**Hand-over after the visit: servo-driven pan and tilt camera mount**

The customer sells robot and camera-rig kits to schools and hobby builders. Their users want to aim a small camera from a hobby servo controller. They need a two-axis pan and tilt mount, driven by servos, about 1,000 a year.

**Camera**
- Up to 1 kg, centre of mass 30 mm above its foot; foot up to 50 x 75 mm, 1/4-20 thread. The thread isn't in the same place on every camera.

**Motion**
- Pan at least 170° in all, and that sweep in about one second with the camera on.
- Tilt at least 50° one way and 65° the other.
- They'd like to park the full camera at any angle for minutes at a time.

**Where it goes**
- On their existing 3 mm panel: an opening of 58 x 22 mm, with six holes for No. 4 screws centred round it, three along each long side, on 62 x 31.5 mm overall.
- Flat land for the mount: 85 x 50 mm. Free depth below the panel's top face: 55 mm.
- Above the panel, without camera and leads: at most 105 mm high at any tilt, turning inside a 125 mm circle.
- Mass without camera: at most 320 g.

**Supply and signals**
- One 6 V rail, 12 W running. 50 Hz servo pulses, three-pin plugs at 2.54 mm pitch.

**Use**
- Indoors, dry, 5 to 40 °C.
- People grab rigs by the head. A sideways push of 80 N at the platform shouldn't leave it bent or running rough.
- Users change a worn servo themselves with hand tools.

**Our side**
- We have the usual small-machine shop: lathes, mills, sheet cutting and folding, a router, printers and assembly benches. Outside we can call on moulders, casters, platers, and stockists for drives, bearings and fasteners.

---

## What the camera asks of the two axes

Tilt decides the servo. I put the platform's top 29.25 mm above the tilt axis, so the camera's centre is 59.25 mm from it. Level with the axis it would ask 9.81 N x 0.059 m = 0.58 N m. At 75° that is 0.56 N m, or about 0.57 with the platform's own weight. On a camera hole 20.6 mm off centre it reaches about 0.62 N m.

Pan on a level panel has only inertia. With the camera tilted right over, 1 kg at 57 mm is 0.0033 kg m². A 170° sweep in 1 s, with 0.2 s each to speed up and slow down, needs 213°/s and 18.5 rad/s², so about 0.06 N m for that offset.

A standard digital servo gives 1.19 N m at stall and 333°/s unloaded at 6 V. I count on a third of stall, 0.4 N m, without pause. It can move both axes.

The 80 N push is the structural case. With the platform level it acts 78 mm above the pan bearing's middle: 6.2 N m.

## Fitting two servos into the panel and the circle

| Choice | Alternative | Why it loses |
|---|---|---|
| Pan servo hangs through the opening | Servo above the panel | Adds 48 mm to a swing height of 93.5; the limit is 105 |
| Servo drives each axis 1:1 | 2:1 reduction | Halves the load, but 190° of servo travel becomes 95° of pan |
| Platform above the tilt axis | Balanced cradle, axis through the camera | The servo must sit outside a 75 mm camera: 37.5 + 43.8 = 81 mm from the pan axis, limit 62.5 |
| Tilt servo at 45° in the yoke | Horizontal | The platform's edge meets the yoke's nose at about 19° instead of 64° |
| | Vertical | Its lug reaches 37.5 mm below the axis, so the head grows about 5 mm for tilt that nobody asked for |
| One ball bearing per axis beside the servo's own | Head straight on the pan servo's output | The servo would carry all the weight and tipping |
| | Two bearings on the pan shaft | With the servo's pair they over-constrain it unless a coupling is added; I saved the coupling, but the 80 N push calls for it |

At 45° the servo's lowest lug corner is 32.1 mm below the tilt axis. The yoke's floor lies 33 mm below, which leaves 0.9.

## Pan: keeping the head's weight off the servo

The servo hangs on four posts of 19.05 mm. A shaft with a splined collar sits on its output and runs up through a flanged bearing, 6.35 x 12.7 x 4.76, in the base plate. The collar's top stays 2.95 mm under the plate.

A slit hub grips the shaft. Its underside rests on the bearing's inner ring only, so the weight goes into the base. I estimate its grip at 4 N m with the screw at 1.2 N m, against 1.19 N m of stall; this is to be tested.

The shaft is 6.34 mm with a 2.8 mm bore, a section modulus of 24 mm³. The push gives 6,240 / 24 = 260 MPa. That is about 0.94 of yield in 6061-T6 and half in 7075-T6, so the shaft is 7075.

## Tilt: a servo as one end of the axle

The servo's lugs lie on the inside of one side plate, and its case passes through a window only 0.3 mm larger. The window sets the output opposite the bearing in the other plate. The plates stand 31.75 mm apart, which leaves 2.55 mm behind the servo.

On the driven side a bought four-arm nylon horn joins the spline to a cheek. Four screws on a 19.56 mm circle share the stall torque: 1.19 / (4 x 0.00978) = 30 N each. On the other side a stub axle in the second cheek runs in the bearing.

## Seven flat plates and a handful of bar

Aluminium plate of the same thickness would weigh about 2.6 times as much as ABS. Seven moulds are a lot of tooling for 1,000 sets a year. Routed 6.35 mm ABS sheet gives outline, slots and seats in one clamping, so they stay true to each other.

Tabs 12.7 mm wide carry the loads between plates, and one screw per joint keeps it shut. The slots are 0.1 mm larger than the tabs.

| Piece | Material | Process | What that asks of the shape |
|---|---|---|---|
| Base, floor, servo and bearing plates; two cheeks | ABS | Routed; edge holes drilled, two base holes tapped | R1.1 inside corners, 1.4 mm reliefs at tab corners |
| Platform | ABS | Routed on both faces | Screw channel in the underside |
| Posts (4), cross spacer, stub axle | Aluminium 6061-T6 | Turned, drilled, tapped | Round, small steps |
| Pan shaft | Aluminium 7075-T6 | Turned, broached | A groove where the broach runs out |
| Clamping hub | Aluminium 6061-T6 | Milled, cross-drilled, tapped, slit | Flat bar, worked from both faces |
| Servos, horn, bearings, screws | Various | Bought | – |

## Leads that follow the head

There is no slip ring. The pan lead stays below with its servo. The tilt lead leaves at the rear, turns down inside the platform's swing and hangs in a free loop that gives to the pan travel. It needs about 400 mm. A standard servo's lead is usually about 300 mm, so I order the tilt servo with one of 400 mm. The platform's lower edge is chamfered because it may brush the lead.

Two stalled servos draw 4.8 A, so each channel at the controller gets a 1.5 A slow fuse.

## Putting it together and taking it apart

1. Fit the pan bearing and posts to the base, then the pan servo with its shaft.
2. With that servo at mid travel, clamp the hub and screw on the floor plate.
3. Add the bearing plate with its spacer, then the servo plate with its servo.
4. With the tilt servo at mid travel, push on the driven cheek at the tooth nearest to level. Fit the idler cheek and the platform.
5. Program the tilt zero, then the end points of both axes: ±95° pan, 60° and 75° tilt. One tooth is 15°, so the platform may start 7.5° off level.

To change the pan servo, take the mount off the panel, loosen the clamp screw and take out four lug screws; the servo and shaft drop out below. To change the tilt servo, take off the platform and driven cheek, then the servo plate.

## Verdict against the brief

- **1 kg camera, moved over the whole range:** met on torque, 0.62 of 1.19 N m at worst.
- **Parked at any angle for minutes:** missed. On the centre hole 1 kg holds within 42° of level, and about 0.7 kg at any angle. There is no brake, so an off-balance camera sinks without power. The tilt servo must become a stronger one of the same size and spline, with at least 3 x 0.62 = 1.86 N m at stall. It costs more, its current has to be worked out anew for the fuse and the 12 W, and its heat must be tested with 1 kg parked, since a third of stall is only what I count on.
- **Pan 170°:** met, 190°. **Sweep in one second:** to be tested.
- **Tilt 50° and 65°:** met, 60° and 75°.
- **Camera foot and thread:** met for the foot, platform 52.5 x 77.5 mm; open for the thread. There are three 6.5 mm holes in one line, so a foot with its thread off to the side overhangs. Whether the platform needs holes beside that line is a question for the customer.
- **Panel holes and opening:** met; six holes on 62 x 31.5 mm, and 54.5 mm over the lug screws' heads by 19.8 over the case, in 58 x 22.
- **Land 85 x 50 mm:** met, 73.5 x 42. **Depth 55 mm:** met, 48.3.
- **Height 105 mm:** met; 54.2 to the axis plus a 39.3 swing is 93.5.
- **Circle 125 mm:** met, under 113.
- **Mass 320 g:** met, about 280 g.
- **1,000 a year:** not shown; the router's hours for 7,000 plates have to be worked out.
- **6 V, 12 W:** to be tested. Full tilt on the worst camera hole takes 0.62 / 1.19 x 2.4 A = 1.25 A, or 7.5 W, which leaves 4.5 W for pan.
- **Pulses and plugs:** met; 50 Hz, three sockets at 2.54 mm.
- **Indoors, 5 to 40 °C:** met by material; ABS keeps its shape to about 80 °C, and at 40 °C the bearings' 0.06 mm press fit in it loses about 0.02. Nothing is sealed.
- **80 N push:** missed in part. The shaft stays below 0.6 of yield, even when the push meets the tilted platform's upper edge, 88 mm above the bearing. But I expect the bearings to be marked above about 50 N. The plates, spline joints and servo gears are to be tested. At the platform's edge the push turns the tilt gears with 80 N x 0.039 m = 3.1 N m and the pan gears with 80 N x 0.040 m = 3.2 N m, over twice the present stall torque, so each axis also needs a clutch that slips first. The tipping, 80 N x 0.088 m = 7.0 N m and more if the head rises, must go into two larger bearings on the pan shaft, with a coupling to the spline. Their size and spacing have to be worked out, and may use up spare height, depth and mass.
- **Servo change with hand tools:** met, with screwdrivers, one hexagon key and our own spares. A plain new servo would still need its zero and end points, which takes a servo programmer. So we sell spares from the same day as the mount, ready programmed for their axis on a reference mount; the tilt spare has the 400 mm lead.

## Too weak to park, too soft to grab

The model that follows still has the 1.19 N m tilt servo and the single pan bearing, and it has no clutches. All three hold up its release.

Two more weak spots are mine. The frame has no stops, so a servo without programmed end points can drive the platform into the yoke's nose; a stop on the yoke has to catch it between 60° and 64°. The play in the tab joints also lets the side plates rock slightly, until small crush ribs in the slots take it up. Neither is in the model yet.

design.py (build123d, millimetres) builds the pieces and their assembly, and ends with product, the parts list, where each made piece names the folder of its shop programs. Its other words: bodies: what moves as one, the first standing still; joins: how the copies of a body hold; joints: a tree, each at 0 in the pose drawn; cables: drawn only; order: each copy with the way it comes from, and how far; show: about six seconds of the product at work; stands: false if it is held, hung or bolted down; mounted: what a wall, door or bench holds; carries: the load of its use; yearly: how many are made in a year; spec: the ratings, loads, sizes and flows of such a product; drives: what moves each axis; tools: tool points with their payload. Part 1 of 2:

FILE: design.py
"""Two-axis pan and tilt camera mount: seven ABS plates, two standard servos, a ball bearing on each axis."""

import math
from itertools import accumulate

from build123d import *


# Plates and their tab joints
PLATE = 6.35
TAB_W = 12.7
TAB_PLAY = 0.1  # the tabs go in by hand and carry the torque; the slots are routed to the measured sheet
TAB_LEAD = 0.3
WEB = 2.7  # from a tab to the edge of the plate that it passes
INNER_R = 1.1  # what the router's cutter leaves in inside corners
RELIEF_D, RELIEF_AT = 1.4, 0.45  # a drilled relief, so far from both walls, clears each corner of a tab joint
LEAD_IN = 0.3  # chamfer on bores, pilots and shaft ends
MOUTH = 0.15  # chamfer on tapped holes

# Unified screws: major diameter, pitch, tap drill, clearance hole
NO4, NO4_PITCH, NO4_DRILL, NO4_CLEAR = 2.845, 0.635, 2.25, 3.0
NO6, NO6_PITCH, NO6_DRILL, NO6_CLEAR = 3.505, 0.794, 2.7, 3.7
FORMING_PITCH, FORMING_PILOT = 1.06, 2.3  # No. 4 thread-forming screws in ABS
HORN_PITCH, HORN_HOLE, NO6_CLOSE = 1.27, 2.8, 3.572  # No. 6 thread-forming screws in the horn, through 9/64 inch holes in the cheek
ARM_SCREW, ARM_SCREW_PITCH, ARM_SCREW_L = 1.7, 0.64, 6  # thread-forming; they keep the tips of the horn's thin arms flat on the cheek
ARM_PILOT, ARM_PILOT_DEPTH = 1.4, 4.2
CHEEK_HOLE_DEPTH, FLOOR_HOLE_DEPTH = 8, 7.2  # pilot holes in the plates' edges
FLAT_HEAD_D, FLAT_HEAD_ANGLE = 5.7, 82  # ASME B18.6.3 flat head
NO6_PAN_HEAD = (6.86, 2.45, 1)  # across, high, and the height of its rim
BASE_SINK_D, PLATFORM_SINK_D = 6, 6.9
FRAME_SCREW_L, CLAMP_SCREW_L, POST_SCREW_L, LUG_SCREW_L, EDGE_SCREW_L = 12.7, 9.525, 9.525, 6.35, 12.7
CHEEK_SCREW_L = 11.11  # right through the horn, and 2 short of the servo's deck
SERVO_SCREW, SERVO_SCREW_PITCH, SERVO_SCREW_L, SERVO_PILOT = 2.6, 0.9, 8, 2.1  # thread-forming, two diameters deep in the plate

# Standard servo (Hitec HS-5645MG): output on the z axis, case bottom at z = 0
SERVO_L, SERVO_W, SERVO_H = 40.6, 19.8, 34.7
SERVO_MID = -10.5  # x of the case's centre
SERVO_SEAMS, SEAM = (5.3, 26), 0.5
SERVO_R, SERVO_BEVEL = 1.6, 1.4
DECK_H, DECK_W, DECK_END, DECK_ROUND_D = 37.8, 17, -25.5, 19
BULGE_X, BULGE_D = -22, 12  # the deck's round end, over the last pinion
LABEL_X, LABEL_L, LABEL_W = -19, 11, 15
BOSS_D, BOSS_STEP, BOSS_TOP_D, BOSS_H = 13, 39.4, 11, 40
LUG_L, LUG_W, LUG_R, LUG_Z, LUG_T = 54, 18.6, 2.5, 26.7, 2.5
LUG_PITCH, LUG_SLOT_W = (48, 10), 2.2
LUG_HOLE_D = 4.5
LUG_TOP = LUG_Z + LUG_T
RIB_L, RIB_W, RIB_H = 50, 1.6, 2.5
GROMMET_L, GROMMET_Z = 5, SERVO_SEAMS[0]
CASE_SCREW_PITCH, CASE_SCREW_SEAT = (36, 15.2), 1.7
CASE_THREAD, CASE_THREAD_PITCH, CASE_SCREW_L = 2, 0.4, 30
# Hitec 24-tooth output spline, tapped M2.6
SPLINE_TEETH, SPLINE_D, SPLINE_ROOT = 24, 5.76, 5.24
SPLINE_GRIP = 0.02  # each socket is so much smaller than the spline, so it has no backlash; the centre screw draws it home
SOCKET_BORE = 5.3  # over the tips of the socket's teeth
CHIP_GROOVE_D, CHIP_GROOVE_W = 6.3, 0.6  # the pan shaft's broach runs out here and its chips drop off
SPLINE_TOP, SPLINE_L, SPLINE_NOSE = 43.8, 3.5, 0.5
CENTRE_D, CENTRE_PITCH, CENTRE_CLEAR, CENTRE_DEPTH = 2.6, 0.45, 2.8, 7
JOURNAL_D, JOURNAL_Z, OUTPUT_GEAR_D, OUTPUT_GEAR_T = 6, 29, 15, 4
SHAFT_SCREW_L, HORN_SCREW_L = 25, 6

# Flanged ball bearing FR188ZZ
BEARING_BORE, BEARING_D, BEARING_W = 6.35, 12.7, 4.76
FLANGE_D, FLANGE_T, INNER_RING_D = 13.9, 1.14, 8.3
BALL_D, BALL_CIRCLE = 2, 9.5
SEAT_D = 12.64  # 0.06 under the ring; the flange and the hub or axle shut the bearing in
SHAFT_D = 6.34  # a slip fit in the inner ring

# Pan stage
BASE_L, BASE_W, BASE_R = 73.5, 42, 5
MOUNT_PITCH, MOUNT_D = (31, 31.5), 3  # the four corner holes pass No. 4 screws
ROD_D, POST_L = 6.35, 19.05
COLLAR_D, COLLAR_L, PAN_SHAFT_L = 9.525, 5, 24
POST_THREAD = 7.5
SPIGOT_D, SPIGOT_L, SPIGOT_EDGE = 4.2, 2.2, 0.1  # each post enters its moulded lug hole with play: the shaft centres the pan servo, and the spigots keep it from sliding away

# Clamping hub on the 0.770 inch hub pattern
HUB_CIRCLE, PILOT_HOLE, PILOT_D = 19.56, 12.7, 12.65  # the pilots push in by hand and only centre; the four screws hold
HUB_D, HUB_T, HUB_PILOT_H = 25.4, 7.4, 2
RELIEF_IN, RELIEF_OUT, RELIEF_DEPTH = 8.2, 14.8, 0.4  # so that the hub bears on the inner ring only
EAR_END, EAR_W, EAR_BLEND = -16.2, 9.5, 2.5
SLIT, CLAMP_SEAT_D = 0.8, 6.35
CLAMP_X, CLAMP_Z = -13, 2.8  # 0.9 under the ear's middle, so that the user's 7/64 inch key passes 0.3 under the side plate

# Yoke: plate outlines are drawn about the tilt axis
YOKE_GAP = 31.75
FLOOR_DROP = 33  # tilt axis to the floor plate's top
FLOOR_TAB_X = 15.875
FOOT_X = FLOOR_TAB_X + TAB_W / 2 + WEB
FOOT_Y = -(FLOOR_DROP + PLATE + WEB)
SLOPE = 45  # of the tilt servo, the nose and the rear strut
CROWN_R, NOSE_L, NOSE_HALF, CORNER_R = 19.3, 38.6, 12.9, 3.2
STRUT_OUT, STRUT_W = 5.8, 5.7  # rear strut: outer edge from the axis, width
BRACE_Y, BRACE_SIDE = -30, 15.7  # triangular window: its sill, and its side along the servo
WINDOW_PLAY = 0.3  # the window passes a standard servo's moulded case and sets it on the bearing's axis; the four lug screws take its torque
NOTCH_W, NOTCH_L = 3.2, 51
SIGHT_W, SIGHT_FROM, SIGHT_TO = 9.5, 10, 30.3  # window in the bearing plate
ACCESS_D = 5.5  # screwdriver holes over the servo screws
SPACER_AT = (-9, 12)
SPACER_THREAD, SPACER_HOLE = 8, 11

# Platform and cheeks
CHEEK_R, CHEEK_TOP, CHEEK_SHOULDER = 23.3, 22.9, 18.2
CHEEK_TAB_X = CHEEK_R - TAB_W / 2
DRIVEN_GAP, IDLER_GAP = 9, 6  # side plate to cheek
AXLE_L = 12.7
AXLE_COLLAR_D, AXLE_COLLAR_L = 7.938, 5.5  # keeps the bearing in its seat, and stops 0.86 short of its inner ring
AXLE_SEAT_D, AXLE_SEAT_DEPTH = 7.98, 1.5  # centres the collar in the idler cheek
PLATFORM_W, PLATFORM_R = 52.5, 2.5
CAMERA_HOLES, CAMERA_HOLE_D = (-11.4, 0, 20.6), 6.5  # 1/4 inch holes, with clearance for a 1/4-20 UNC camera screw
# With the platform tilted 45 degrees back, a 1/4-20 x 3/8 hexagon screw (13.5 over all) slides in from the rear edge along a channel in the underside,
# which leaves 14.9 over the servo. It stands 5 into the camera, an open spanner reaches it from the rear, and it clears the cross spacer by 2.5
CHANNEL_W, CHANNEL_DEPTH = 13.5, 1.8
CAMERA_CENTRE = 30  # the payload's centre above the platform

# Tilt horn, a bought nylon moulding: z = 0 is the face on the cheek, the servo lies below
ARM_W, ARM_REACH, ARM_T, ARM_BLEND, ARM_EDGE = 13.4, 16.5, 2.5, 3.5, 0.6
LINK_CIRCLE, LINK_HOLE = 39.5, 1.8  # the moulded hole in each arm's tip takes an arm screw
HORN_HUB_D, HORN_RIB_W, HORN_PILOT_H = 10, 7, 2.2
HORN_BORE_D, HORN_WEB = 9.5, 1.7

# Servo leads: three twisted wires and a plug; each path runs from the grommet to the plug
WIRE_D, TWIST_R, TWIST_PITCH = 1.4, 0.81, 8  # as the leads are sold; along their paths they bend at three wire diameters or more
FAN_OUT = 6  # where the wires part for the plug
PLUG_L, PLUG_W, PLUG_T, PLUG_PITCH = 14, 7.9, 2.7, 2.54
CONTACT_L, CONTACT_W, CONTACT_LATCH = 12.5, 1.6, 8.5
PLUGS = [(191, 15, 0), (184, 8, -30)]  # x, y and heading on the floor: pan, tilt
PAN_LEAD = [(22, -2, 4), (27, -11, 2), (29, -26, 4), (37, -34, 6), (52, -30, 7), (66, -23, 11), (76, -17, 16), (87, -10, 18), (96, -12, 14), (98, -22, 11), (99, -38, 11),
            (107, -46, 13), (120, -45, 16), (129, -37, 26), (131, -30, 36), (131, -21, 43), (130, -9, 42), (135, 1, 32), (151, 10, 15), (172, 15, 5)]
# The tilt lead hangs free. It turns down behind its servo, inside the platform's swing, and leaves below and beside a camera that is tilted right back
TILT_LEAD_LOOP = [(12.5, -8, 114.2), (15.7, -8, 114.2), (17.8, -8, 112.9), (19.2, -8, 110.6), (20, -8, 104), (20, -8, 96), (21, -7, 87), (26, -2, 79), (37, 10, 76),
                  (53, 25, 79), (68, 35, 86), (77, 39, 91)]
TILT_LEAD = [*TILT_LEAD_LOOP, (86, 40, 93.5), (93, 40, 89), (97, 38, 79), (89, 32, 67), (77, 25, 58), (67, 17, 47), (65, 8, 38), (68, -1, 32), (79, -7, 30), (93, -10, 31),
             (107, -4, 32), (108, 7, 36), (100, 13, 35), (95, 13, 26), (100, 8, 16), (111, 4, 10), (124, 1, 8), (138, 1, 13), (153, 3, 14), (171, 9, 9)]
TILT_LEAD_UNTWISTED = 12  # round its first bend
TILT_LEAD_ON_YOKE = 205  # so much of it is taken to turn with the head; it has no clip, and all its loops give to the pan travel

# Heights above the floor
BASE_Z = LUG_TOP + POST_L
BASE_TOP = BASE_Z + PLATE
HUB_Z = BASE_TOP + FLANGE_T
FLOOR_Z = HUB_Z + HUB_T
AXIS_Z = FLOOR_Z + PLATE + FLOOR_DROP
PLATFORM_Z = AXIS_Z + CHEEK_TOP

# Places along the tilt axis
YOKE_IN = YOKE_GAP / 2
YOKE_OUT = YOKE_IN + PLATE
DRIVEN_Y = YOKE_OUT + DRIVEN_GAP
IDLER_Y = -YOKE_OUT - IDLER_GAP
TILT_SERVO_Y = YOKE_IN - LUG_TOP
PLATFORM_Y = (DRIVEN_Y + IDLER_Y) / 2
CHEEK_PITCH = DRIVEN_Y - IDLER_Y + PLATE
PLATFORM_L = CHEEK_PITCH + PLATE + 2 * WEB
HORN_SOCKET_TOP = TILT_SERVO_Y + SPLINE_TOP - DRIVEN_Y
HORN_T = SPLINE_L - HORN_SOCKET_TOP

ON_FLOOR = (Align.CENTER, Align.CENTER, Align.MIN)
HANGING = (Align.CENTER, Align.CENTER, Align.MAX)


def turned(x, y, angle=SLOPE):
    """A point turned about the origin; by SLOPE, from the tilt servo's frame into a side plate's."""
    c, s = math.cos(math.radians(angle)), math.sin(math.radians(angle))
    return (x * c - y * s, x * s + y * c)


def four_on(circle):
    return [turned(circle / 2, 0, 45 + 90 * k) for k in range(4)]


def sink_depth(d, to):
    return (d - to) / 2 / math.tan(math.radians(FLAT_HEAD_ANGLE / 2))


def mirrored(x, y):
    return [(i * x, j * y) for i in (-1, 1) for j in (-1, 1)]


def slot_reliefs(slots):
    corners = mirrored((TAB_W + TAB_PLAY) / 2 - RELIEF_AT, (PLATE + TAB_PLAY) / 2 - RELIEF_AT)
    return [(x + dx, y + dy) for x, y in slots for dx, dy in corners]


def spline_points(under=0.0):
    radii = ((SPLINE_D - under) / 2, (SPLINE_ROOT - under) / 2)
    return [turned(radii[k % 2], 0, 180 * k / SPLINE_TEETH) for k in range(2 * SPLINE_TEETH)]


LUG_HOLES = [(SERVO_MID + i * LUG_PITCH[0] / 2, j * LUG_PITCH[1] / 2) for i in (-1, 1) for j in (-1, 1)]
CASE_SCREWS = [(SERVO_MID + i * CASE_SCREW_PITCH[0] / 2, j * CASE_SCREW_PITCH[1] / 2) for i in (-1, 1) for j in (-1, 1)]
TILT_LUG_HOLES = [turned(*p) for p in LUG_HOLES]
CHEEK_ACCESS = [turned(*p, 90) for p in LUG_HOLES[2:]]
MOUNT_HOLES = [(SERVO_MID + x, y) for x, y in mirrored(MOUNT_PITCH[0], MOUNT_PITCH[1] / 2)]
# The hub's ears sweep 1.1 over the middle pair, so these are tapped 4-40 for screws from below, which end inside the plate
MOUNT_THREADS = [(SERVO_MID, j * MOUNT_PITCH[1] / 2) for j in (-1, 1)]
HUB_HOLES = four_on(HUB_CIRCLE)
ARM_HOLES = four_on(LINK_CIRCLE)
SIDE_SCREW_AT = (0, -FLOOR_DROP - PLATE / 2)
SIDE_SLOTS = [(i * FLOOR_TAB_X, SIDE_SCREW_AT[1]) for i in (-1, 1)]
PLATFORM_SCREWS = [(0, j * CHEEK_PITCH / 2) for j in (-1, 1)]
PLATFORM_SLOTS = mirrored(CHEEK_TAB_X, CHEEK_PITCH / 2)
FLOOR_RELIEFS = mirrored(FLOOR_TAB_X - TAB_W / 2 - RELIEF_AT, YOKE_IN + RELIEF_AT)
CHEEK_NOTCH = (0, CHEEK_TOP)  # marks the platform screw's place in the top edge
CHEEK_RELIEFS = [*mirrored(CHEEK_R - TAB_W - RELIEF_AT, CHEEK_TOP + RELIEF_AT)[1::2], CHEEK_NOTCH]


# ---------------------------------------------------------------- plates: flat, from z = 0 to PLATE

def holes(points, d, sink=None, angle=FLAT_HEAD_ANGLE):
    """Through holes from the plate's top face, with or without a countersink."""
    with Locations(*[(x, y, PLATE) for x, y in points]):
        if sink:
            CounterSinkHole(d / 2, sink / 2, counter_sink_angle=angle)
        else:
            Hole(d / 2)


def seat(d):
    """A bore on the plate's axis, with a lead-in."""
    holes([(0, 0)], d, d + 2 * LEAD_IN, 90)


def blind_hole(at, along, d, depth):
    """A drilled hole with its 118 degree point; depth is to the end of the full diameter."""
    with Locations(Plane(at, z_dir=along)):
        Cylinder(d / 2, depth, align=ON_FLOOR, mode=Mode.SUBTRACT)
        with Locations((0, 0, depth)):
            Cone(d / 2, 0, 0.3 * d, align=ON_FLOOR, mode=Mode.SUBTRACT)


def tab_lead_ins(*ends):
    """Chamfers the upper edge of the tabs that end at these y."""
    upper = edges().filter_by(Axis.X).group_by(Axis.Z)[-1]
    chamfer([e for e in upper if any(abs(e.center().Y - y) < 0.01 for y in ends)], TAB_LEAD)


def base_outline():
    with BuildSketch() as outline:
        with Locations((SERVO_MID, 0)):
            RectangleRounded(BASE_L, BASE_W, BASE_R)
    return outline.sketch


def make_base_plate():
    with BuildPart() as plate:
        extrude(base_outline(), PLATE)
        chamfer(plate.edges().group_by(Axis.Z)[-1], LEAD_IN)
        seat(SEAT_D)
        holes(LUG_HOLES, NO4_CLEAR, BASE_SINK_D)
        holes(MOUNT_HOLES, MOUNT_D)
        holes(MOUNT_THREADS, NO4)
    return plate.part


def floor_outline():
    with BuildSketch() as outline:
        Rectangle(2 * FLOOR_TAB_X, YOKE_GAP)
        with GridLocations(2 * FLOOR_TAB_X, 0, 2, 1):
            Rectangle(TAB_W, 2 * YOKE_OUT)
        tips = outline.vertices().group_by(Axis.Y)
        chamfer(tips[0] + tips[-1], TAB_LEAD)
    return outline.sketch


def make_floor_plate():
    """Drawn with its underside up, the side that the hub enters."""
    with BuildPart() as plate:
        extrude(floor_outline(), PLATE)
        tab_lead_ins(-YOKE_OUT, YOKE_OUT)
        holes(FLOOR_RELIEFS, RELIEF_D)
        seat(PILOT_HOLE)
        holes(HUB_HOLES, NO6_CLEAR)
        for side in (-1, 1):
            blind_hole((0, side * YOKE_IN, PLATE / 2), (0, -side, 0), FORMING_PILOT, FLOOR_HOLE_DEPTH)
    return plate.part


def side_outline():
    """What both side plates share: foot, nose, crown, rear strut, two slots and the triangular window."""
    rise = 1 / math.sin(math.radians(SLOPE))
    nose = turned(-NOSE_L, NOSE_HALF)
    throat = (-FOOT_X, FOOT_X - NOSE_L * rise)
    heel = (FOOT_X, -FOOT_X - STRUT_OUT * rise)
    sill_ends = (BRACE_Y + BRACE_SIDE * rise, -BRACE_Y - (STRUT_OUT + STRUT_W) * rise)
    with BuildSketch() as outline:
        Polygon((-FOOT_X, FOOT_Y), (FOOT_X, FOOT_Y), heel, turned(-STRUT_OUT, 0), turned(0, NOSE_HALF), nose, throat, align=None)
        fillet([v for v in outline.vertices() if Vector(v).length > CROWN_R], CORNER_R)
        Circle(CROWN_R)
        fillet([v for v in outline.vertices() if abs(Vector(v).length - CROWN_R) < 0.01 and v.X < CROWN_R - 0.01], INNER_R)
        with BuildSketch(mode=Mode.SUBTRACT) as brace:
            Polygon((sill_ends[0], BRACE_Y), (sill_ends[1], BRACE_Y), turned(-STRUT_OUT - STRUT_W, -BRACE_SIDE), align=None)
            fillet(brace.vertices(), INNER_R)
        with Locations(*SIDE_SLOTS):
            Rectangle(TAB_W + TAB_PLAY, PLATE + TAB_PLAY, mode=Mode.SUBTRACT)
    return outline.sketch


def servo_plate_outline():
    with BuildSketch() as outline:
        add(side_outline())
        with Locations(turned(SERVO_MID, 0)):
            RectangleRounded(SERVO_L + WINDOW_PLAY, SERVO_W + WINDOW_PLAY, INNER_R, rotation=SLOPE, mode=Mode.SUBTRACT)
            RectangleRounded(NOTCH_L, NOTCH_W, INNER_R, rotation=SLOPE, mode=Mode.SUBTRACT)
    return outline.sketch


def make_servo_plate():
    with BuildPart() as plate:
        extrude(servo_plate_outline(), PLATE)
        window = plate.faces().sort_by(Axis.Z)[-1].inner_wires().sort_by(SortBy.LENGTH)[-1]
        chamfer(window.edges(), LEAD_IN)
        holes(slot_reliefs(SIDE_SLOTS), RELIEF_D)
        holes(TILT_LUG_HOLES, SERVO_PILOT)
        holes([SPACER_AT], NO6_CLEAR)
        holes([SIDE_SCREW_AT], NO4_CLEAR)
    return plate.part


def bearing_plate_outline():
    with BuildSketch() as outline:
        add(side_outline())
        with Locations(turned(-(SIGHT_FROM + SIGHT_TO) / 2, 0)):
            RectangleRounded(SIGHT_TO - SIGHT_FROM, SIGHT_W, INNER_R, rotation=SLOPE, mode=Mode.SUBTRACT)
    return outline.sketch


def make_bearing_plate():
    with BuildPart() as plate:
        extrude(bearing_plate_outline(), PLATE)
        holes(slot_reliefs(SIDE_SLOTS), RELIEF_D)
        seat(SEAT_D)
        holes(TILT_LUG_HOLES, ACCESS_D)
        holes([SPACER_AT], NO6_CLEAR)
        holes([SIDE_SCREW_AT], NO4_CLEAR)
    return plate.part


def cheek_outline():
    """A disc that flares at 45 degrees to a flat top with two tabs."""
    with BuildSketch() as outline:
        waist = CHEEK_R - CHEEK_SHOULDER
        Polygon((-waist, 0), (waist, 0), (CHEEK_R, CHEEK_SHOULDER), (CHEEK_R, CHEEK_TOP), (-CHEEK_R, CHEEK_TOP), (-CHEEK_R, CHEEK_SHOULDER), align=None)
        Circle(CHEEK_R)
        with Locations((0, CHEEK_TOP)):
            Rectangle(2 * CHEEK_R, PLATE, align=(Align.CENTER, Align.MIN), mode=Mode.SUBTRACT)
            with GridLocations(2 * CHEEK_TAB_X, 0, 2, 1):
                Rectangle(TAB_W, PLATE, align=(Align.CENTER, Align.MIN))
        fillet([v for v in outline.vertices() if abs(Vector(v).length - CHEEK_R) < 0.01 and 0 < v.Y < CHEEK_SHOULDER], INNER_R)
        chamfer(outline.vertices().group_by(Axis.Y)[-1], TAB_LEAD)
    return outline.sketch


def cheek_blank():
    """What both cheeks share, drawn with the smooth inner face up."""
    extrude(cheek_outline(), PLATE)
    tab_lead_ins(CHEEK_TOP + PLATE)
    holes(CHEEK_RELIEFS, RELIEF_D)
    blind_hole((0, CHEEK_TOP, PLATE / 2), (0, -1, 0), FORMING_PILOT, CHEEK_HOLE_DEPTH)


def make_driven_cheek():
    with BuildPart() as cheek:
        cheek_blank()
        seat(PILOT_HOLE)
        holes(HUB_HOLES, NO6_CLOSE)
        for x, y in ARM_HOLES:
            blind_hole((x, y, PLATE), (0, 0, -1), ARM_PILOT, ARM_PILOT_DEPTH)
    return cheek.part


def make_idler_cheek():
    with BuildPart() as cheek:
        cheek_blank()
        with Locations((0, 0, PLATE)):
            Hole(AXLE_SEAT_D / 2, AXLE_SEAT_DEPTH)
        chamfer(cheek.edges(Select.LAST).filter_by(GeomType.CIRCLE).sort_by(Axis.Z)[-1], LEAD_IN)
        holes([(0, 0)], NO6_CLEAR)
        holes(CHEEK_ACCESS, ACCESS_D)
    return cheek.part


def platform_outline():
    with BuildSketch() as outline:
        RectangleRounded(PLATFORM_W, PLATFORM_L, PLATFORM_R)
        with Locations(*PLATFORM_SLOTS):
            Rectangle(TAB_W + TAB_PLAY, PLATE + TAB_PLAY, mode=Mode.SUBTRACT)
    return outline.sketch


def make_platform():
    with BuildPart() as plate:
        extrude(platform_outline(), PLATE)
        chamfer([e for face in plate.faces().filter_by(Plane.XY) for e in face.outer_wire().edges()], LEAD_IN)  # the lower edge may brush the tilt lead
        holes(slot_reliefs(PLATFORM_SLOTS), RELIEF_D)
        with BuildSketch():
            SlotCenterPoint((CAMERA_HOLES[-1], 0), (CAMERA_HOLES[0], 0), CHANNEL_W)
        extrude(amount=CHANNEL_DEPTH, mode=Mode.SUBTRACT)
        holes([(x, 0) for x in CAMERA_HOLES], CAMERA_HOLE_D)
        holes(PLATFORM_SCREWS, NO4_CLEAR, PLATFORM_SINK_D)
    return plate.part


# ---------------------------------------------------------------- aluminium pieces

def rod(d, length):
    """A length of round bar with chamfered ends, standing on z = 0."""
    Cylinder(d / 2, length, align=ON_FLOOR)
    chamfer(edges().filter_by(GeomType.CIRCLE), LEAD_IN)


def tapped_ends(length, thread, depth):
    """A thread with a chamfered mouth in each end of a rod."""
    with Locations(Plane((0, 0, length)), Plane((0, 0, 0), z_dir=(0, 0, -1))):
        CounterSinkHole(thread / 2, thread / 2 + MOUTH, depth, counter_sink_angle=90)


def stepped_rod(length, d, collar_d, collar_l, shoulder_edge=LEAD_IN):
    """A journal of diameter d with a collar at its foot, standing on z = 0."""
    with BuildPart(mode=Mode.PRIVATE) as blank:
        Cylinder(collar_d / 2, collar_l, align=ON_FLOOR)
        Cylinder(d / 2, length, align=ON_FLOOR)
        rims = blank.edges().filter_by(GeomType.CIRCLE).sort_by(Axis.Z)
        chamfer([rims[0], rims[-1]], LEAD_IN)
        shoulder = blank.edges().filter_by(GeomType.CIRCLE).filter_by_position(Axis.Z, collar_l - 0.01, collar_l + 0.01)
        chamfer(shoulder.sort_by(SortBy.RADIUS)[-1], shoulder_edge)
    return blank.part


def make_post():
    """Drawn with its spigot up."""
    with BuildPart() as post:
        add(stepped_rod(POST_L + SPIGOT_L, SPIGOT_D, ROD_D, POST_L, SPIGOT_EDGE))
        Hole(NO4_DRILL / 2)
        tapped_ends(POST_L + SPIGOT_L, NO4, POST_THREAD)
    return post.part


def make_stub_axle():
    with BuildPart() as axle:
        add(stepped_rod(AXLE_L, SHAFT_D, AXLE_COLLAR_D, AXLE_COLLAR_L))
        tapped_ends(AXLE_L, NO6, AXLE_L)
    return axle.part


def make_cross_spacer():
    with BuildPart() as spacer:
        rod(ROD_D, YOKE_GAP)
        blind_hole((0, 0, 0), (0, 0, 1), NO6_DRILL, SPACER_HOLE)
        blind_hole((0, 0, YOKE_GAP), (0, 0, -1), NO6_DRILL, SPACER_HOLE)
        tapped_ends(YOKE_GAP, NO6, SPACER_THREAD)
    return spacer.part


def spline_socket(mouth):
    """Socket for the servo's spline, open downward at that height; the spline's nose seats on its floor."""
    with BuildPart(mode=Mode.PRIVATE) as socket:
        with BuildSketch(Plane.XY.offset(mouth)):
            Polygon(*spline_points(SPLINE_GRIP), align=None)
        extrude(amount=SPLINE_L - SPLINE_NOSE)
        with Locations((0, 0, mouth)):
            Cylinder(SOCKET_BORE / 2, SPLINE_L, align=ON_FLOOR)
            Cone(SOCKET_BORE / 2 + LEAD_IN, SOCKET_BORE / 2 - LEAD_IN, 2 * LEAD_IN, align=ON_FLOOR)
    return socket.part


def make_pan_shaft():
    with BuildPart() as shaft:
        add(stepped_rod(PAN_SHAFT_L, SHAFT_D, COLLAR_D, COLLAR_L))
        Hole(CENTRE_CLEAR / 2)
        add(spline_socket(0), mode=Mode.SUBTRACT)
        with Locations((0, 0, SPLINE_L)):
            Cylinder(CHIP_GROOVE_D / 2, CHIP_GROOVE_W, align=HANGING, mode=Mode.SUBTRACT)
    return shaft.part


def hub_outline():
    with BuildSketch() as outline:
        Circle(HUB_D / 2)
        Rectangle(-EAR_END, EAR_W, align=(Align.MAX, Align.CENTER))
        fillet(outline.vertices().group_by(Axis.X)[1], EAR_BLEND)
        fillet(outline.vertices().group_by(Axis.X)[0], 2 * LEAD_IN)
    return outline.sketch


def make_clamping_hub():
    with BuildPart() as hub:
        extrude(hub_outline(), HUB_T)
        Cylinder(PILOT_D / 2, HUB_T + HUB_PILOT_H, align=ON_FLOOR)
        chamfer(hub.edges().sort_by(Axis.Z)[-1], LEAD_IN)
        with BuildSketch():
            Circle(RELIEF_OUT / 2)
            Circle(RELIEF_IN / 2, mode=Mode.SUBTRACT)
        extrude(amount=RELIEF_DEPTH, mode=Mode.SUBTRACT)
        with Locations(Plane((0, 0, 0), z_dir=(0, 0, -1))):
            CounterSinkHole(BEARING_BORE / 2, BEARING_BORE / 2 + LEAD_IN, counter_sink_angle=90)
        with Locations(*HUB_HOLES):
            Hole(NO6 / 2)
        with Locations(Plane.XZ.shift_origin((CLAMP_X, 0, CLAMP_Z))):
            Cylinder(NO6 / 2, HUB_D, mode=Mode.SUBTRACT)
            Cylinder(NO6_CLEAR / 2, HUB_D, align=ON_FLOOR, mode=Mode.SUBTRACT)
            with Locations((0, 0, EAR_W / 2)):
                Cylinder(CLAMP_SEAT_D / 2, HUB_D, align=ON_FLOOR, mode=Mode.SUBTRACT)
        Box(HUB_D, SLIT, 2 * HUB_D, align=(Align.MAX, Align.CENTER, Align.CENTER), mode=Mode.SUBTRACT)
    return hub.part


# ---------------------------------------------------------------- bought units

def make_tilt_horn():
    with BuildPart() as horn:
        with BuildSketch() as arms:
            for angle in (45, 135):
                SlotCenterToCenter(2 * ARM_REACH, ARM_W, rotation=angle)
            fillet([v for v in arms.vertices() if Vector(v).length < ARM_W], ARM_BLEND)
        extrude(amount=-ARM_T)
        fillet(horn.edges().group_by(Axis.Z)[0], ARM_EDGE)
        with BuildSketch():  # the hub, and a rib from it to each screw hole
            Circle(HORN_HUB_D / 2)
            for angle in (45, 135):
                SlotCenterToCenter(HUB_CIRCLE, HORN_RIB_W, rotation=angle)
        extrude(amount=-HORN_T)
        Cylinder(PILOT_D / 2, HORN_PILOT_H, align=ON_FLOOR)
        chamfer(horn.edges().sort_by(Axis.Z)[-1], LEAD_IN)
        with Locations((0, 0, HORN_PILOT_H)):
            CounterBoreHole(CENTRE_CLEAR / 2, HORN_BORE_D / 2, HORN_PILOT_H - HORN_SOCKET_TOP - HORN_WEB)
        add(spline_socket(-HORN_T), mode=Mode.SUBTRACT)
        with Locations(*HUB_HOLES):
            Hole(HORN_HOLE / 2)
        with Locations(*ARM_HOLES):
            Hole(LINK_HOLE / 2)
    return horn.part


def make_servo_case():
    with BuildPart() as case:
        with BuildSketch():
            with Locations((SERVO_MID, 0)):
                RectangleRounded(SERVO_L, SERVO_W, SERVO_R)
        extrude(amount=SERVO_H)
        chamfer(case.edges().group_by(Axis.Z)[0], SERVO_BEVEL)
        chamfer(case.edges().group_by(Axis.Z)[-1], 0.3)
        for z in SERVO_SEAMS:  # between bottom, middle and top case
            with BuildSketch(Plane.XY.offset(z)):
                with Locations((SERVO_MID, 0)):
                    Rectangle(SERVO_L + 1, SERVO_W + 1)
                    RectangleRounded(SERVO_L - SEAM, SERVO_W - SEAM, SERVO_R, mode=Mode.SUBTRACT)
            extrude(amount=SEAM / 2, both=True, mode=Mode.SUBTRACT)
        with BuildSketch(Plane.XY.offset(SERVO_H)) as deck:
            Rectangle(-DECK_END, DECK_W, align=(Align.MAX, Align.CENTER))
            fillet(deck.vertices().group_by(Axis.X)[0], 1)
            Circle(DECK_ROUND_D / 2)
            with Locations((BULGE_X, 0)):
                Circle(BULGE_D / 2)
        extrude(amount=DECK_H - SERVO_H)
        with Locations((LABEL_X, 0, DECK_H)):  # recess for the label
            Box(LABEL_L, LABEL_W, 0.2, align=HANGING, mode=Mode.SUBTRACT)
        for d, top in ((BOSS_D, BOSS_STEP), (BOSS_TOP_D, BOSS_H)):  # the stepped boss over the output bearing
            Cylinder(d / 2, top, align=ON_FLOOR)
            chamfer(case.edges().sort_by(Axis.Z)[-1], 0.3)
        with BuildSketch(Plane.XY.offset(LUG_Z)):
            with Locations((SERVO_MID, 0)):
                RectangleRounded(LUG_L, LUG_W, LUG_R)
            for x, y in LUG_HOLES:
                with Locations((x, y)):
                    Circle(LUG_HOLE_D / 2, mode=Mode.SUBTRACT)
                with Locations((x + math.copysign(2, x), y)):
                    Rectangle(4, LUG_SLOT_W, mode=Mode.SUBTRACT)
        extrude(amount=LUG_T)
        with BuildSketch(Plane.XZ):  # a rib on each lug
            with Locations((SERVO_MID, LUG_TOP)):
                Trapezoid(RIB_L, RIB_H, 28, align=(Align.CENTER, Align.MIN))
        extrude(amount=RIB_W / 2, both=True)
        with Locations(Plane.YZ.shift_origin((0, 0, GROMMET_Z)).offset(SERVO_MID + SERVO_L / 2 - 0.5)):  # the lead's grommet
            Box(6.5, 5, 2, align=ON_FLOOR)
            Cone(2.5, 2.2, GROMMET_L + 0.5, align=ON_FLOOR)
        with BuildSketch():  # the case screws' heads lie in open corners
            with Locations((SERVO_MID, 0)), GridLocations(CASE_SCREW_PITCH[0] + 4, CASE_SCREW_PITCH[1] + 4, 2, 2):
                RectangleRounded(8.4, 8.4, 2.2)
        extrude(amount=CASE_SCREW_SEAT, mode=Mode.SUBTRACT)
        with Locations(*CASE_SCREWS):
            Cylinder(CASE_THREAD / 2, CASE_SCREW_SEAT + CASE_SCREW_L + 1, align=ON_FLOOR, mode=Mode.SUBTRACT)
        with Locations((0, 0, JOURNAL_Z - 0.05)):  # room for the output gear and its journal
            Cylinder(OUTPUT_GEAR_D / 2 + 0.3, OUTPUT_GEAR_T + 0.1, align=ON_FLOOR, mode=Mode.SUBTRACT)
            Cylinder(JOURNAL_D / 2 + 0.02, BOSS_H, align=ON_FLOOR, mode=Mode.SUBTRACT)
    return case.part


def make_servo_output():
    nose = SPLINE_NOSE + 0.1
    with BuildPart() as output:
        with Locations((0, 0, JOURNAL_Z)):
            Cylinder(OUTPUT_GEAR_D / 2, OUTPUT_GEAR_T, align=ON_FLOOR)
            Cylinder(JOURNAL_D / 2, BOSS_H - JOURNAL_Z, align=ON_FLOOR)
        with BuildSketch(Plane.XY.offset(BOSS_H)):
            Polygon(*spline_points(), align=None)
        extrude(amount=SPLINE_TOP - nose - BOSS_H)
        with Locations((0, 0, SPLINE_TOP)):  # the tapered nose leads the spline into its socket
            Cone(SPLINE_ROOT / 2 - 0.03, SPLINE_ROOT / 2 - LEAD_IN, nose, align=HANGING)
            Hole(CENTRE_D / 2, CENTRE_DEPTH)
    return output.part


def make_plug_housing():
    """Servo plug for three 0.64 mm pins at 2.54 mm pitch; it lies on its edge, and the wires enter at x = 0."""
    along = (Align.MIN, Align.CENTER, Align.CENTER)
    with BuildPart() as housing:
        Box(PLUG_L, PLUG_T, PLUG_W, align=along)
        chamfer(housing.edges().filter_by(Axis.X).group_by(Axis.Y)[-1], 0.5)  # keys it in its socket
        with Locations(*[(0, 0, k * PLUG_PITCH) for k in (-1, 0, 1)]):
            Box(CONTACT_L, CONTACT_W, CONTACT_W, align=along, mode=Mode.SUBTRACT)
            Box(PLUG_L, 1, 1, align=along, mode=Mode.SUBTRACT)
            with Locations((CONTACT_LATCH, -PLUG_T / 2, 0)):
                Box(2.4, PLUG_T, CONTACT_W, mode=Mode.SUBTRACT)
    return housing.part


def make_plug_contact():
    """Crimp socket, with the latch that shows in the housing's window."""
    with BuildPart() as contact:
        Box(CONTACT_L, CONTACT_W, CONTACT_W, align=(Align.MIN, Align.CENTER, Align.CENTER))
        with Locations((CONTACT_LATCH, 0, 0)):
            Box(2.4, PLUG_T / 2 - 0.1, CONTACT_W, align=(Align.CENTER, Align.MAX, Align.CENTER))
        with Locations((CONTACT_L, 0, 0)):
            Box(CONTACT_L, 0.7, 0.7, mode=Mode.SUBTRACT)
    return contact.part


def make_bearing_outer_ring():
    """The flange bears on z = 0; the ring's shields are drawn with it"""
    with BuildPart() as ring:
        Cylinder(BEARING_D / 2, BEARING_W - FLANGE_T, align=HANGING)
        chamfer(ring.edges().sort_by(Axis.Z)[0], 0.15)
        Cylinder(FLANGE_D / 2, FLANGE_T, align=ON_FLOOR)
        for z in (FLANGE_T, FLANGE_T - BEARING_W):
            with Locations((0, 0, z)):
                Cylinder(BEARING_D / 2 - 0.8, 0.4, mode=Mode.SUBTRACT)
        Hole(INNER_RING_D / 2 + 0.03)
        with Locations((0, 0, FLANGE_T - BEARING_W / 2)):  # the race
            Torus(BALL_CIRCLE / 2, BALL_D / 2 + 0.02, mode=Mode.SUBTRACT)
    return ring.part


def make_bearing_inner_ring():
    with BuildPart() as ring:
        with Locations((0, 0, FLANGE_T)):
            Cylinder(INNER_RING_D / 2, BEARING_W, align=HANGING)
        with Locations((0, 0, FLANGE_T - BEARING_W / 2)):
            Torus(BALL_CIRCLE / 2, BALL_D / 2)
        Hole(BEARING_BORE / 2)
    return ring.part


def cross_recess(top, span):
    """A Phillips recess under the height top."""
    with BuildPart(mode=Mode.PRIVATE) as recess:
        for plane in (Plane.XZ, Plane.YZ):
            with BuildSketch(plane):
                Polygon((-span / 2, top), (-span / 8, top - 0.45 * span), (span / 8, top - 0.45 * span), (span / 2, top), align=None)
            extrude(amount=span / 10, both=True)
    return recess.part


def domed_screw(d, length, head_d, head_h, rim_h):
    """Pan or truss head on z = 0, shank toward -z."""
    r, top = head_d / 2, head_d / 6
    with BuildPart() as screw:
        with BuildSketch(Plane.XZ):
            with BuildLine():
                Polyline((top, head_h), (0, head_h), (0, -length), (0.38 * d, -length), (d / 2, 0.12 * d - length), (d / 2, 0), (r, 0), (r, rim_h))
                TangentArc((top, head_h), (r, rim_h), tangent=(1, -0.1))
            make_face()
        revolve(axis=Axis.Z)
        add(cross_recess(head_h, min(0.55 * head_d, 2 * head_h)), mode=Mode.SUBTRACT)
    return screw.part


def flat_screw(d, length):
    """Countersunk head with its top on z = 0, shank toward -z."""
    with BuildPart() as screw:
        Cylinder(d / 2, length, align=HANGING)
        chamfer(screw.edges().sort_by(Axis.Z)[0], 0.12 * d)
        Cone(d / 2, FLAT_HEAD_D / 2, sink_depth(FLAT_HEAD_D, d), align=HANGING)
        add(cross_recess(0, 3.1), mode=Mode.SUBTRACT)
    return screw.part


def make_frame_screw():
    return domed_screw(NO6, FRAME_SCREW_L, *NO6_PAN_HEAD)


def make_cheek_screw():
    return domed_screw(NO6, CHEEK_SCREW_L, *NO6_PAN_HEAD)


def make_arm_screw():
    return domed_screw(ARM_SCREW, ARM_SCREW_L, 2.5, 0.6, 0.3)


def make_lug_screw():
    return domed_screw(NO4, LUG_SCREW_L, 6.5, 1.7, 0.4)


def make_servo_screw():
    return domed_screw(SERVO_SCREW, SERVO_SCREW_L, 6.5, 2, 0.6)


def make_side_screw():
    return domed_screw(NO4, EDGE_SCREW_L, 5.56, 2, 0.9)


def make_shaft_screw():
    return domed_screw(CENTRE_D, SHAFT_SCREW_L, 4.5, 1.7, 0.8)


def make_horn_screw():
    return domed_screw(CENTRE_D, HORN_SCREW_L, 5.5, 1.9, 0.8)


def make_case_screw():
    return domed_screw(CASE_THREAD, CASE_SCREW_L, 4, 1.6, 0.8)


def make_post_screw():
    return flat_screw(NO4, POST_SCREW_L)


def make_platform_screw():
    return flat_screw(NO4, EDGE_SCREW_L)


def make_clamp_screw():
    with BuildPart() as screw:
        Cylinder(NO6 / 2, CLAMP_SCREW_L, align=HANGING)
        Cylinder(5.74 / 2, NO6, align=ON_FLOOR)
        ends = screw.edges().sort_by(Axis.Z)
        chamfer([ends[0], ends[-1]], 0.35)
        with BuildSketch(Plane.XY.offset(NO6)):
            RegularPolygon(2.78 / 2, 6, major_radius=False)  # 7/64 inch key
        extrude(amount=-2, mode=Mode.SUBTRACT)
    return screw.part


def facing(y, way, x=0.0, z=0.0):
    """A place on a plate that stands across the tilt axis: x and z from the axis, the piece's z along way * y."""
    return Plane((x, y, AXIS_Z + z), x_dir=(1, 0, 0), z_dir=(0, way, 0)).location

DOWN = Rot(180, 0, 0)
TILT_SERVO = facing(TILT_SERVO_Y, 1) * Rot(0, 0, -SLOPE)
SERVOS = (Location(), TILT_SERVO)
BEARINGS = (Pos(0, 0, BASE_TOP), facing(-YOKE_OUT, -1))
SHAFT_Z = SPLINE_TOP - SPLINE_L
PLUG_PLACES = [Pos(x, y, PLUG_W / 2) * Rot(0, 0, heading) for x, y, heading in PLUGS]

if __name__ == "__main__":
    servo_case, servo_output, case_screw = make_servo_case(), make_servo_output(), make_case_screw()
    outer_ring, inner_ring = make_bearing_outer_ring(), make_bearing_inner_ring()
    post, post_screw, lug_screw, frame_screw = make_post(), make_post_screw(), make_lug_screw(), make_frame_screw()
    servo_screw, side_screw, cheek_screw, platform_screw = make_servo_screw(), make_side_screw(), make_cheek_screw(), make_platform_screw()
    arm_screw, plug_housing, plug_contact = make_arm_screw(), make_plug_housing(), make_plug_contact()
    assembly = Compound(children=[
        Pos(0, 0, BASE_Z) * make_base_plate(),  # Base plate-1
        *[Pos(x, y, BASE_Z) * DOWN * post for x, y in LUG_HOLES],  # Post
        *[Pos(x, y, BASE_TOP - sink_depth(BASE_SINK_D, FLAT_HEAD_D)) * post_screw for x, y in LUG_HOLES],  # Post screw
        *[Pos(x, y, LUG_Z) * DOWN * lug_screw for x, y in LUG_HOLES],  # Lug screw
        *[place * servo_case for place in SERVOS],  # Servo case
        *[place * servo_output for place in SERVOS],  # Servo output
        *[place * Pos(x, y, CASE_SCREW_SEAT) * DOWN * case_screw for place in SERVOS for x, y in CASE_SCREWS],  # Case screw
        *[place * outer_ring for place in BEARINGS],  # Bearing outer ring
        *[place * inner_ring for place in BEARINGS],  # Bearing inner ring
        Pos(0, 0, SHAFT_Z) * make_pan_shaft(),  # Pan shaft-1
        Pos(0, 0, SHAFT_Z + PAN_SHAFT_L) * make_shaft_screw(),  # Shaft screw-1
        Pos(0, 0, HUB_Z) * make_clamping_hub(),  # Clamping hub-1
        Pos(CLAMP_X, -EAR_W / 2, HUB_Z + CLAMP_Z) * Rot(90, 0, 0) * make_clamp_screw(),  # Clamp screw-1
        Pos(0, 0, FLOOR_Z + PLATE) * DOWN * make_floor_plate(),  # Floor plate-1
        *[Pos(x, y, FLOOR_Z + PLATE) * frame_screw for x, y in HUB_HOLES],  # Frame screw
        facing(-YOKE_IN, -1) * make_bearing_plate(),  # Bearing plate-1
        facing(YOKE_OUT, -1) * make_servo_plate(),  # Servo plate-1
        *[facing(way * YOKE_OUT, way, *SIDE_SCREW_AT) * side_screw for way in (-1, 1)],  # Side screw
        facing(YOKE_IN, -1, *SPACER_AT) * make_cross_spacer(),  # Cross spacer-1
        *[facing(way * YOKE_OUT, way, *SPACER_AT) * frame_screw for way in (-1, 1)],  # Frame screw
        *[facing(YOKE_IN - LUG_T, -1, x, z) * servo_screw for x, z in TILT_LUG_HOLES],  # Servo screw
        facing(DRIVEN_Y, 1) * make_tilt_horn(),  # Tilt horn-1
        *[facing(DRIVEN_Y - ARM_T, -1, x, z) * arm_screw for x, z in ARM_HOLES],  # Arm screw
        facing(DRIVEN_Y + HORN_SOCKET_TOP + HORN_WEB, 1) * make_horn_screw(),  # Horn screw-1
        facing(DRIVEN_Y + PLATE, -1) * make_driven_cheek(),  # Driven cheek-1
        *[facing(DRIVEN_Y + PLATE, 1, x, z) * cheek_screw for x, z in HUB_HOLES],  # Cheek screw
        facing(IDLER_Y - PLATE, 1) * Rot(0, 0, 180) * make_idler_cheek(),  # Idler cheek-1
        facing(IDLER_Y - AXLE_SEAT_DEPTH, 1) * make_stub_axle(),  # Stub axle-1
        facing(IDLER_Y - PLATE, -1) * frame_screw,  # Frame screw-7
        Pos(0, PLATFORM_Y, PLATFORM_Z) * make_platform(),  # Platform-1
        *[Pos(x, PLATFORM_Y + y, PLATFORM_Z + PLATE - sink_depth(PLATFORM_SINK_D, FLAT_HEAD_D)) * platform_screw for x, y in PLATFORM_SCREWS],  # Platform screw
        *[place * plug_housing for place in PLUG_PLACES],  # Plug housing
        *[place * Pos(0, 0, k * PLUG_PITCH) * plug_contact for place in PLUG_PLACES for k in (-1, 0, 1)],  # Plug contact
    ])


def rounded(vector):
    return [round(v, 2) for v in vector]


def copies(name, first, last=None):
    return [f"{name}-{k}" for k in range(first, (last or first) + 1)]


def abs_plate(folder, **more):
    return {"folder": folder, "material": "ABS", "finish": "black plastic", **more}


def aluminium(folder, alloy="6061-T6", **more):
    return {"folder": folder, "material": f"aluminium {alloy}", "finish": "aluminium", **more}


def tapped(d, pitch, start, end):
    return {"male": False, "d": d, "pitch": pitch, "from": list(start), "to": list(end)}


def screw(name, finish, d, pitch, length, head=0.0):
    return {"bought": name, "material": "steel", "finish": finish, "threads": [{"male": True, "d": d, "pitch": pitch, "from": [0, 0, -head], "to": [0, 0, -length]}]}


def lead(servo, path, plug, untwisted=0, on_yoke=0):
    """The ground, supply and signal wires of a servo, twisted round its lead's path."""
    grommet, plug = Plane(servo * Pos(SERVO_MID + SERVO_L / 2 + GROMMET_L, 0, GROMMET_Z)), Plane(plug)
    points = [grommet.origin, *map(Vector, path), plug.origin]
    run = [0, *accumulate((b - a).length for a, b in zip(points, points[1:]))]
    line = Edge.make_spline(points, [grommet.x_dir, plug.x_dir], parameters=run, scale=False)
    wires, side, step = [[], [], []], grommet.z_dir, TWIST_PITCH / 5
    for s in (k * step for k in range(int((line.length - FAN_OUT) / step))):
        at, way = line @ (s / line.length), line % (s / line.length)
        side = (side - way * side.dot(way)).normalized()
        lay = 2 * math.pi * TWIST_R / TWIST_PITCH if s > untwisted else 0
        for n, wire in enumerate(wires):
            out = side.rotate(Axis((0, 0, 0), way), 360 * max(s - untwisted, 0) / TWIST_PITCH + 120 * n)
            wire.append(["yoke" if s < on_yoke else "base", rounded(at + out * TWIST_R), rounded((way + way.cross(out) * lay).normalized())])
    for n, wire in enumerate(wires):
        wire.append(["base", rounded(plug.origin + plug.z_dir * (n - 1) * PLUG_PITCH), rounded(plug.x_dir)])
    return [{"d": WIRE_D, "finish": f"{colour} plastic", "through": wire} for colour, wire in zip(("black", "red", "yellow"), wires)]


PAN_RANGE, TILT_RANGE = [-95, 95], [-60, 75]
SERVO = "standard digital servo HS-5645MG, 4.8 to 6 V, 1.19 N m at stall, travel up to 190 degrees, end points programmed to its axis's range, lead 300 mm for pan and 400 mm for tilt"
BEARING = "flanged ball bearing FR188ZZ 6.35 x 12.7 x 4.76"
HOLD_6V, STALL_6V, SPEED_6V = 0.4, 1.19, 333  # N m without pause (a third of stall), N m at stall, degrees a second without load
PLUG = "servo plug, 3 crimp sockets at 2.54 mm, 3 A"
BRIGHT, BLACK = "zinc steel", "blackened steel"
FLAT_HEAD_H = sink_depth(FLAT_HEAD_D, NO4)

product = {
    "name": "Servo pan and tilt camera mount",
    "yearly": 1000,
    "pieces": {
        "Base plate": abs_plate("base_plate", threads=[tapped(NO4, NO4_PITCH, (x, y, 0), (x, y, PLATE)) for x, y in MOUNT_THREADS]),
        "Floor plate": abs_plate("floor_plate"),
        "Servo plate": abs_plate("servo_plate"),
        "Bearing plate": abs_plate("bearing_plate"),
        "Driven cheek": abs_plate("driven_cheek"),
        "Idler cheek": abs_plate("idler_cheek"),
        "Platform": abs_plate("platform"),
        "Post": aluminium("post", threads=[tapped(NO4, NO4_PITCH, (0, 0, 0), (0, 0, POST_THREAD)),
                                           tapped(NO4, NO4_PITCH, (0, 0, POST_L + SPIGOT_L), (0, 0, POST_L + SPIGOT_L - POST_THREAD))]),
        "Cross spacer": aluminium("cross_spacer", threads=[tapped(NO6, NO6_PITCH, (0, 0, 0), (0, 0, SPACER_THREAD)), tapped(NO6, NO6_PITCH, (0, 0, YOKE_GAP), (0, 0, YOKE_GAP - SPACER_THREAD))]),
        "Stub axle": aluminium("stub_axle", threads=[tapped(NO6, NO6_PITCH, (0, 0, 0), (0, 0, AXLE_L))]),
        "Pan shaft": aluminium("pan_shaft", alloy="7075-T6"),  # carries the whole head: 90 N across the platform bend it to 0.6 of yield
        "Clamping hub": aluminium("clamping_hub"),
        "Tilt horn": {"bought": "heavy-duty four-arm servo horn, red nylon, Hitec 24-tooth spline, 46 across", "material": "PA6-GF30", "finish": "#d8140c plastic"},
        "Servo case": {"bought": SERVO, "material": "PA6-GF30", "finish": "black plastic", "grams": 54,
                       "threads": [tapped(CASE_THREAD, CASE_THREAD_PITCH, (x, y, CASE_SCREW_SEAT), (x, y, CASE_SCREW_SEAT + CASE_SCREW_L + 1)) for x, y in CASE_SCREWS]},
        "Servo output": {"bought": SERVO, "material": "steel", "finish": "steel", "grams": 3,
                         "threads": [tapped(CENTRE_D, CENTRE_PITCH, (0, 0, SPLINE_TOP), (0, 0, SPLINE_TOP - CENTRE_DEPTH))]},
        "Case screw": screw("long pan head case screw M2 x 30, supplied in the HS-5645MG", BRIGHT, CASE_THREAD, CASE_THREAD_PITCH, CASE_SCREW_L),
        "Plug housing": {"bought": PLUG, "material": "PA6", "finish": "black plastic", "grams": 0.25},
        "Plug contact": {"bought": PLUG, "material": "brass", "finish": "gold", "grams": 0.08},
        "Bearing outer ring": {"bought": BEARING, "material": "steel", "finish": "steel", "grams": 1.7},
        "Bearing inner ring": {"bought": BEARING, "material": "steel", "finish": "steel", "grams": 0.8},
        "Frame screw": screw("pan head screw 6-32 x 1/2, Phillips, with locking patch", BRIGHT, NO6, NO6_PITCH, FRAME_SCREW_L),
        "Cheek screw": screw("pan head thread-forming screw No. 6 x 7/16, Phillips", BRIGHT, NO6, -HORN_PITCH, CHEEK_SCREW_L),
        "Arm screw": screw("small pan head thread-forming screw 1.7 x 6, Phillips", BRIGHT, ARM_SCREW, -ARM_SCREW_PITCH, ARM_SCREW_L),
        "Clamp screw": screw("socket cap screw 6-32 x 3/8, with locking patch", BLACK, NO6, NO6_PITCH, CLAMP_SCREW_L),
        "Post screw": screw("countersunk screw 4-40 x 3/8, Phillips, with locking patch", BRIGHT, NO4, NO4_PITCH, POST_SCREW_L, FLAT_HEAD_H),
        "Lug screw": screw("truss head screw 4-40 x 1/4, Phillips, with locking patch", BRIGHT, NO4, NO4_PITCH, LUG_SCREW_L),
        "Servo screw": screw("washer head thread-forming screw 2.6 x 8, Phillips", BLACK, SERVO_SCREW, -SERVO_SCREW_PITCH, SERVO_SCREW_L),
        "Side screw": screw("pan head thread-forming screw No. 4 x 1/2, Phillips", BLACK, NO4, -FORMING_PITCH, EDGE_SCREW_L),
        "Platform screw": screw("countersunk thread-forming screw No. 4 x 1/2, Phillips", BLACK, NO4, -FORMING_PITCH, EDGE_SCREW_L, FLAT_HEAD_H),
        "Shaft screw": screw("pan head screw M2.6 x 25, Phillips, with locking patch", BRIGHT, CENTRE_D, CENTRE_PITCH, SHAFT_SCREW_L),
        "Horn screw": screw("binding head screw M2.6 x 6, Phillips, with locking patch", BLACK, CENTRE_D, CENTRE_PITCH, HORN_SCREW_L),
    },
    "bodies": {
        "base": ["Base plate-1"],
        "yoke": ["Servo output-1", "Pan shaft-1", "Shaft screw-1", "Bearing inner ring-1", "Clamping hub-1", "Clamp screw-1", "Floor plate-1",
                 "Bearing plate-1", "Servo plate-1", "Cross spacer-1", "Bearing outer ring-2", "Servo case-2",
                 *copies("Case screw", 5, 8), *copies("Frame screw", 1, 6), *copies("Side screw", 1, 2), *copies("Servo screw", 1, 4)],
        "platform": ["Servo output-2", "Tilt horn-1", "Horn screw-1", "Driven cheek-1", "Idler cheek-1", "Stub axle-1", "Bearing inner ring-2", "Platform-1",
                     *copies("Arm screw", 1, 4), *copies("Cheek screw", 1, 4), "Frame screw-7", *copies("Platform screw", 1, 2)],
    },
    "joins": [
        ["Bearing outer ring-1", "Base plate-1", "press"],
        ["Bearing outer ring-2", "Bearing plate-1", "press"],
        ["Clamping hub-1", "Pan shaft-1", "clamp"],  # about 4 N m with its screw at 1.2 N m
        ["Pan shaft-1", "Servo output-1", "press"],
        ["Tilt horn-1", "Servo output-2", "press"],
    ],
    # Each range is programmed into its own servo on the finished mount, as end points that no pulse takes it past; the platform would meet the yoke's nose at -64 degrees.
    "joints": [
        {"name": "pan", "type": "hinge", "on": "base", "moves": "yoke", "at": [0, 0, BASE_TOP], "axis": [0, 0, 1], "range": PAN_RANGE},
        {"name": "tilt", "type": "hinge", "on": "yoke", "moves": "platform", "at": [0, 0, AXIS_Z], "axis": [0, 1, 0], "range": TILT_RANGE},
    ],
    # At 6 V the tilt servo holds the full payload, on the centre hole, without pause within 42 degrees of level, and 0.7 kg over its whole range.
    # Beyond that it is short-time duty: 1 kg asks 0.57 N m at 75 degrees, half of stall. There is no brake, so a load that is off balance sinks without power.
    "drives": [
        {"joint": "pan", "by": ["Servo case-1", "Servo output-1"], "rated": HOLD_6V, "peak": STALL_6V, "speed": SPEED_6V, "brake": False},
        {"joint": "tilt", "by": ["Servo case-2", "Servo output-2"], "rated": HOLD_6V, "peak": STALL_6V, "speed": SPEED_6V, "brake": False},
    ],
    "tools": [{"on": "Platform-1", "at": [0, PLATFORM_Y, PLATFORM_Z + PLATE + CAMERA_CENTRE], "payload_kg": 1.0}],
    "carries": [{"on": ["Platform-1"], "newtons": 9.8}],
    # In use the base plate is screwed down; set on the pan servo's case, the mount stands only while it is level and unloaded.
    "stands": False,
    "mounted": ["Base plate-1"],
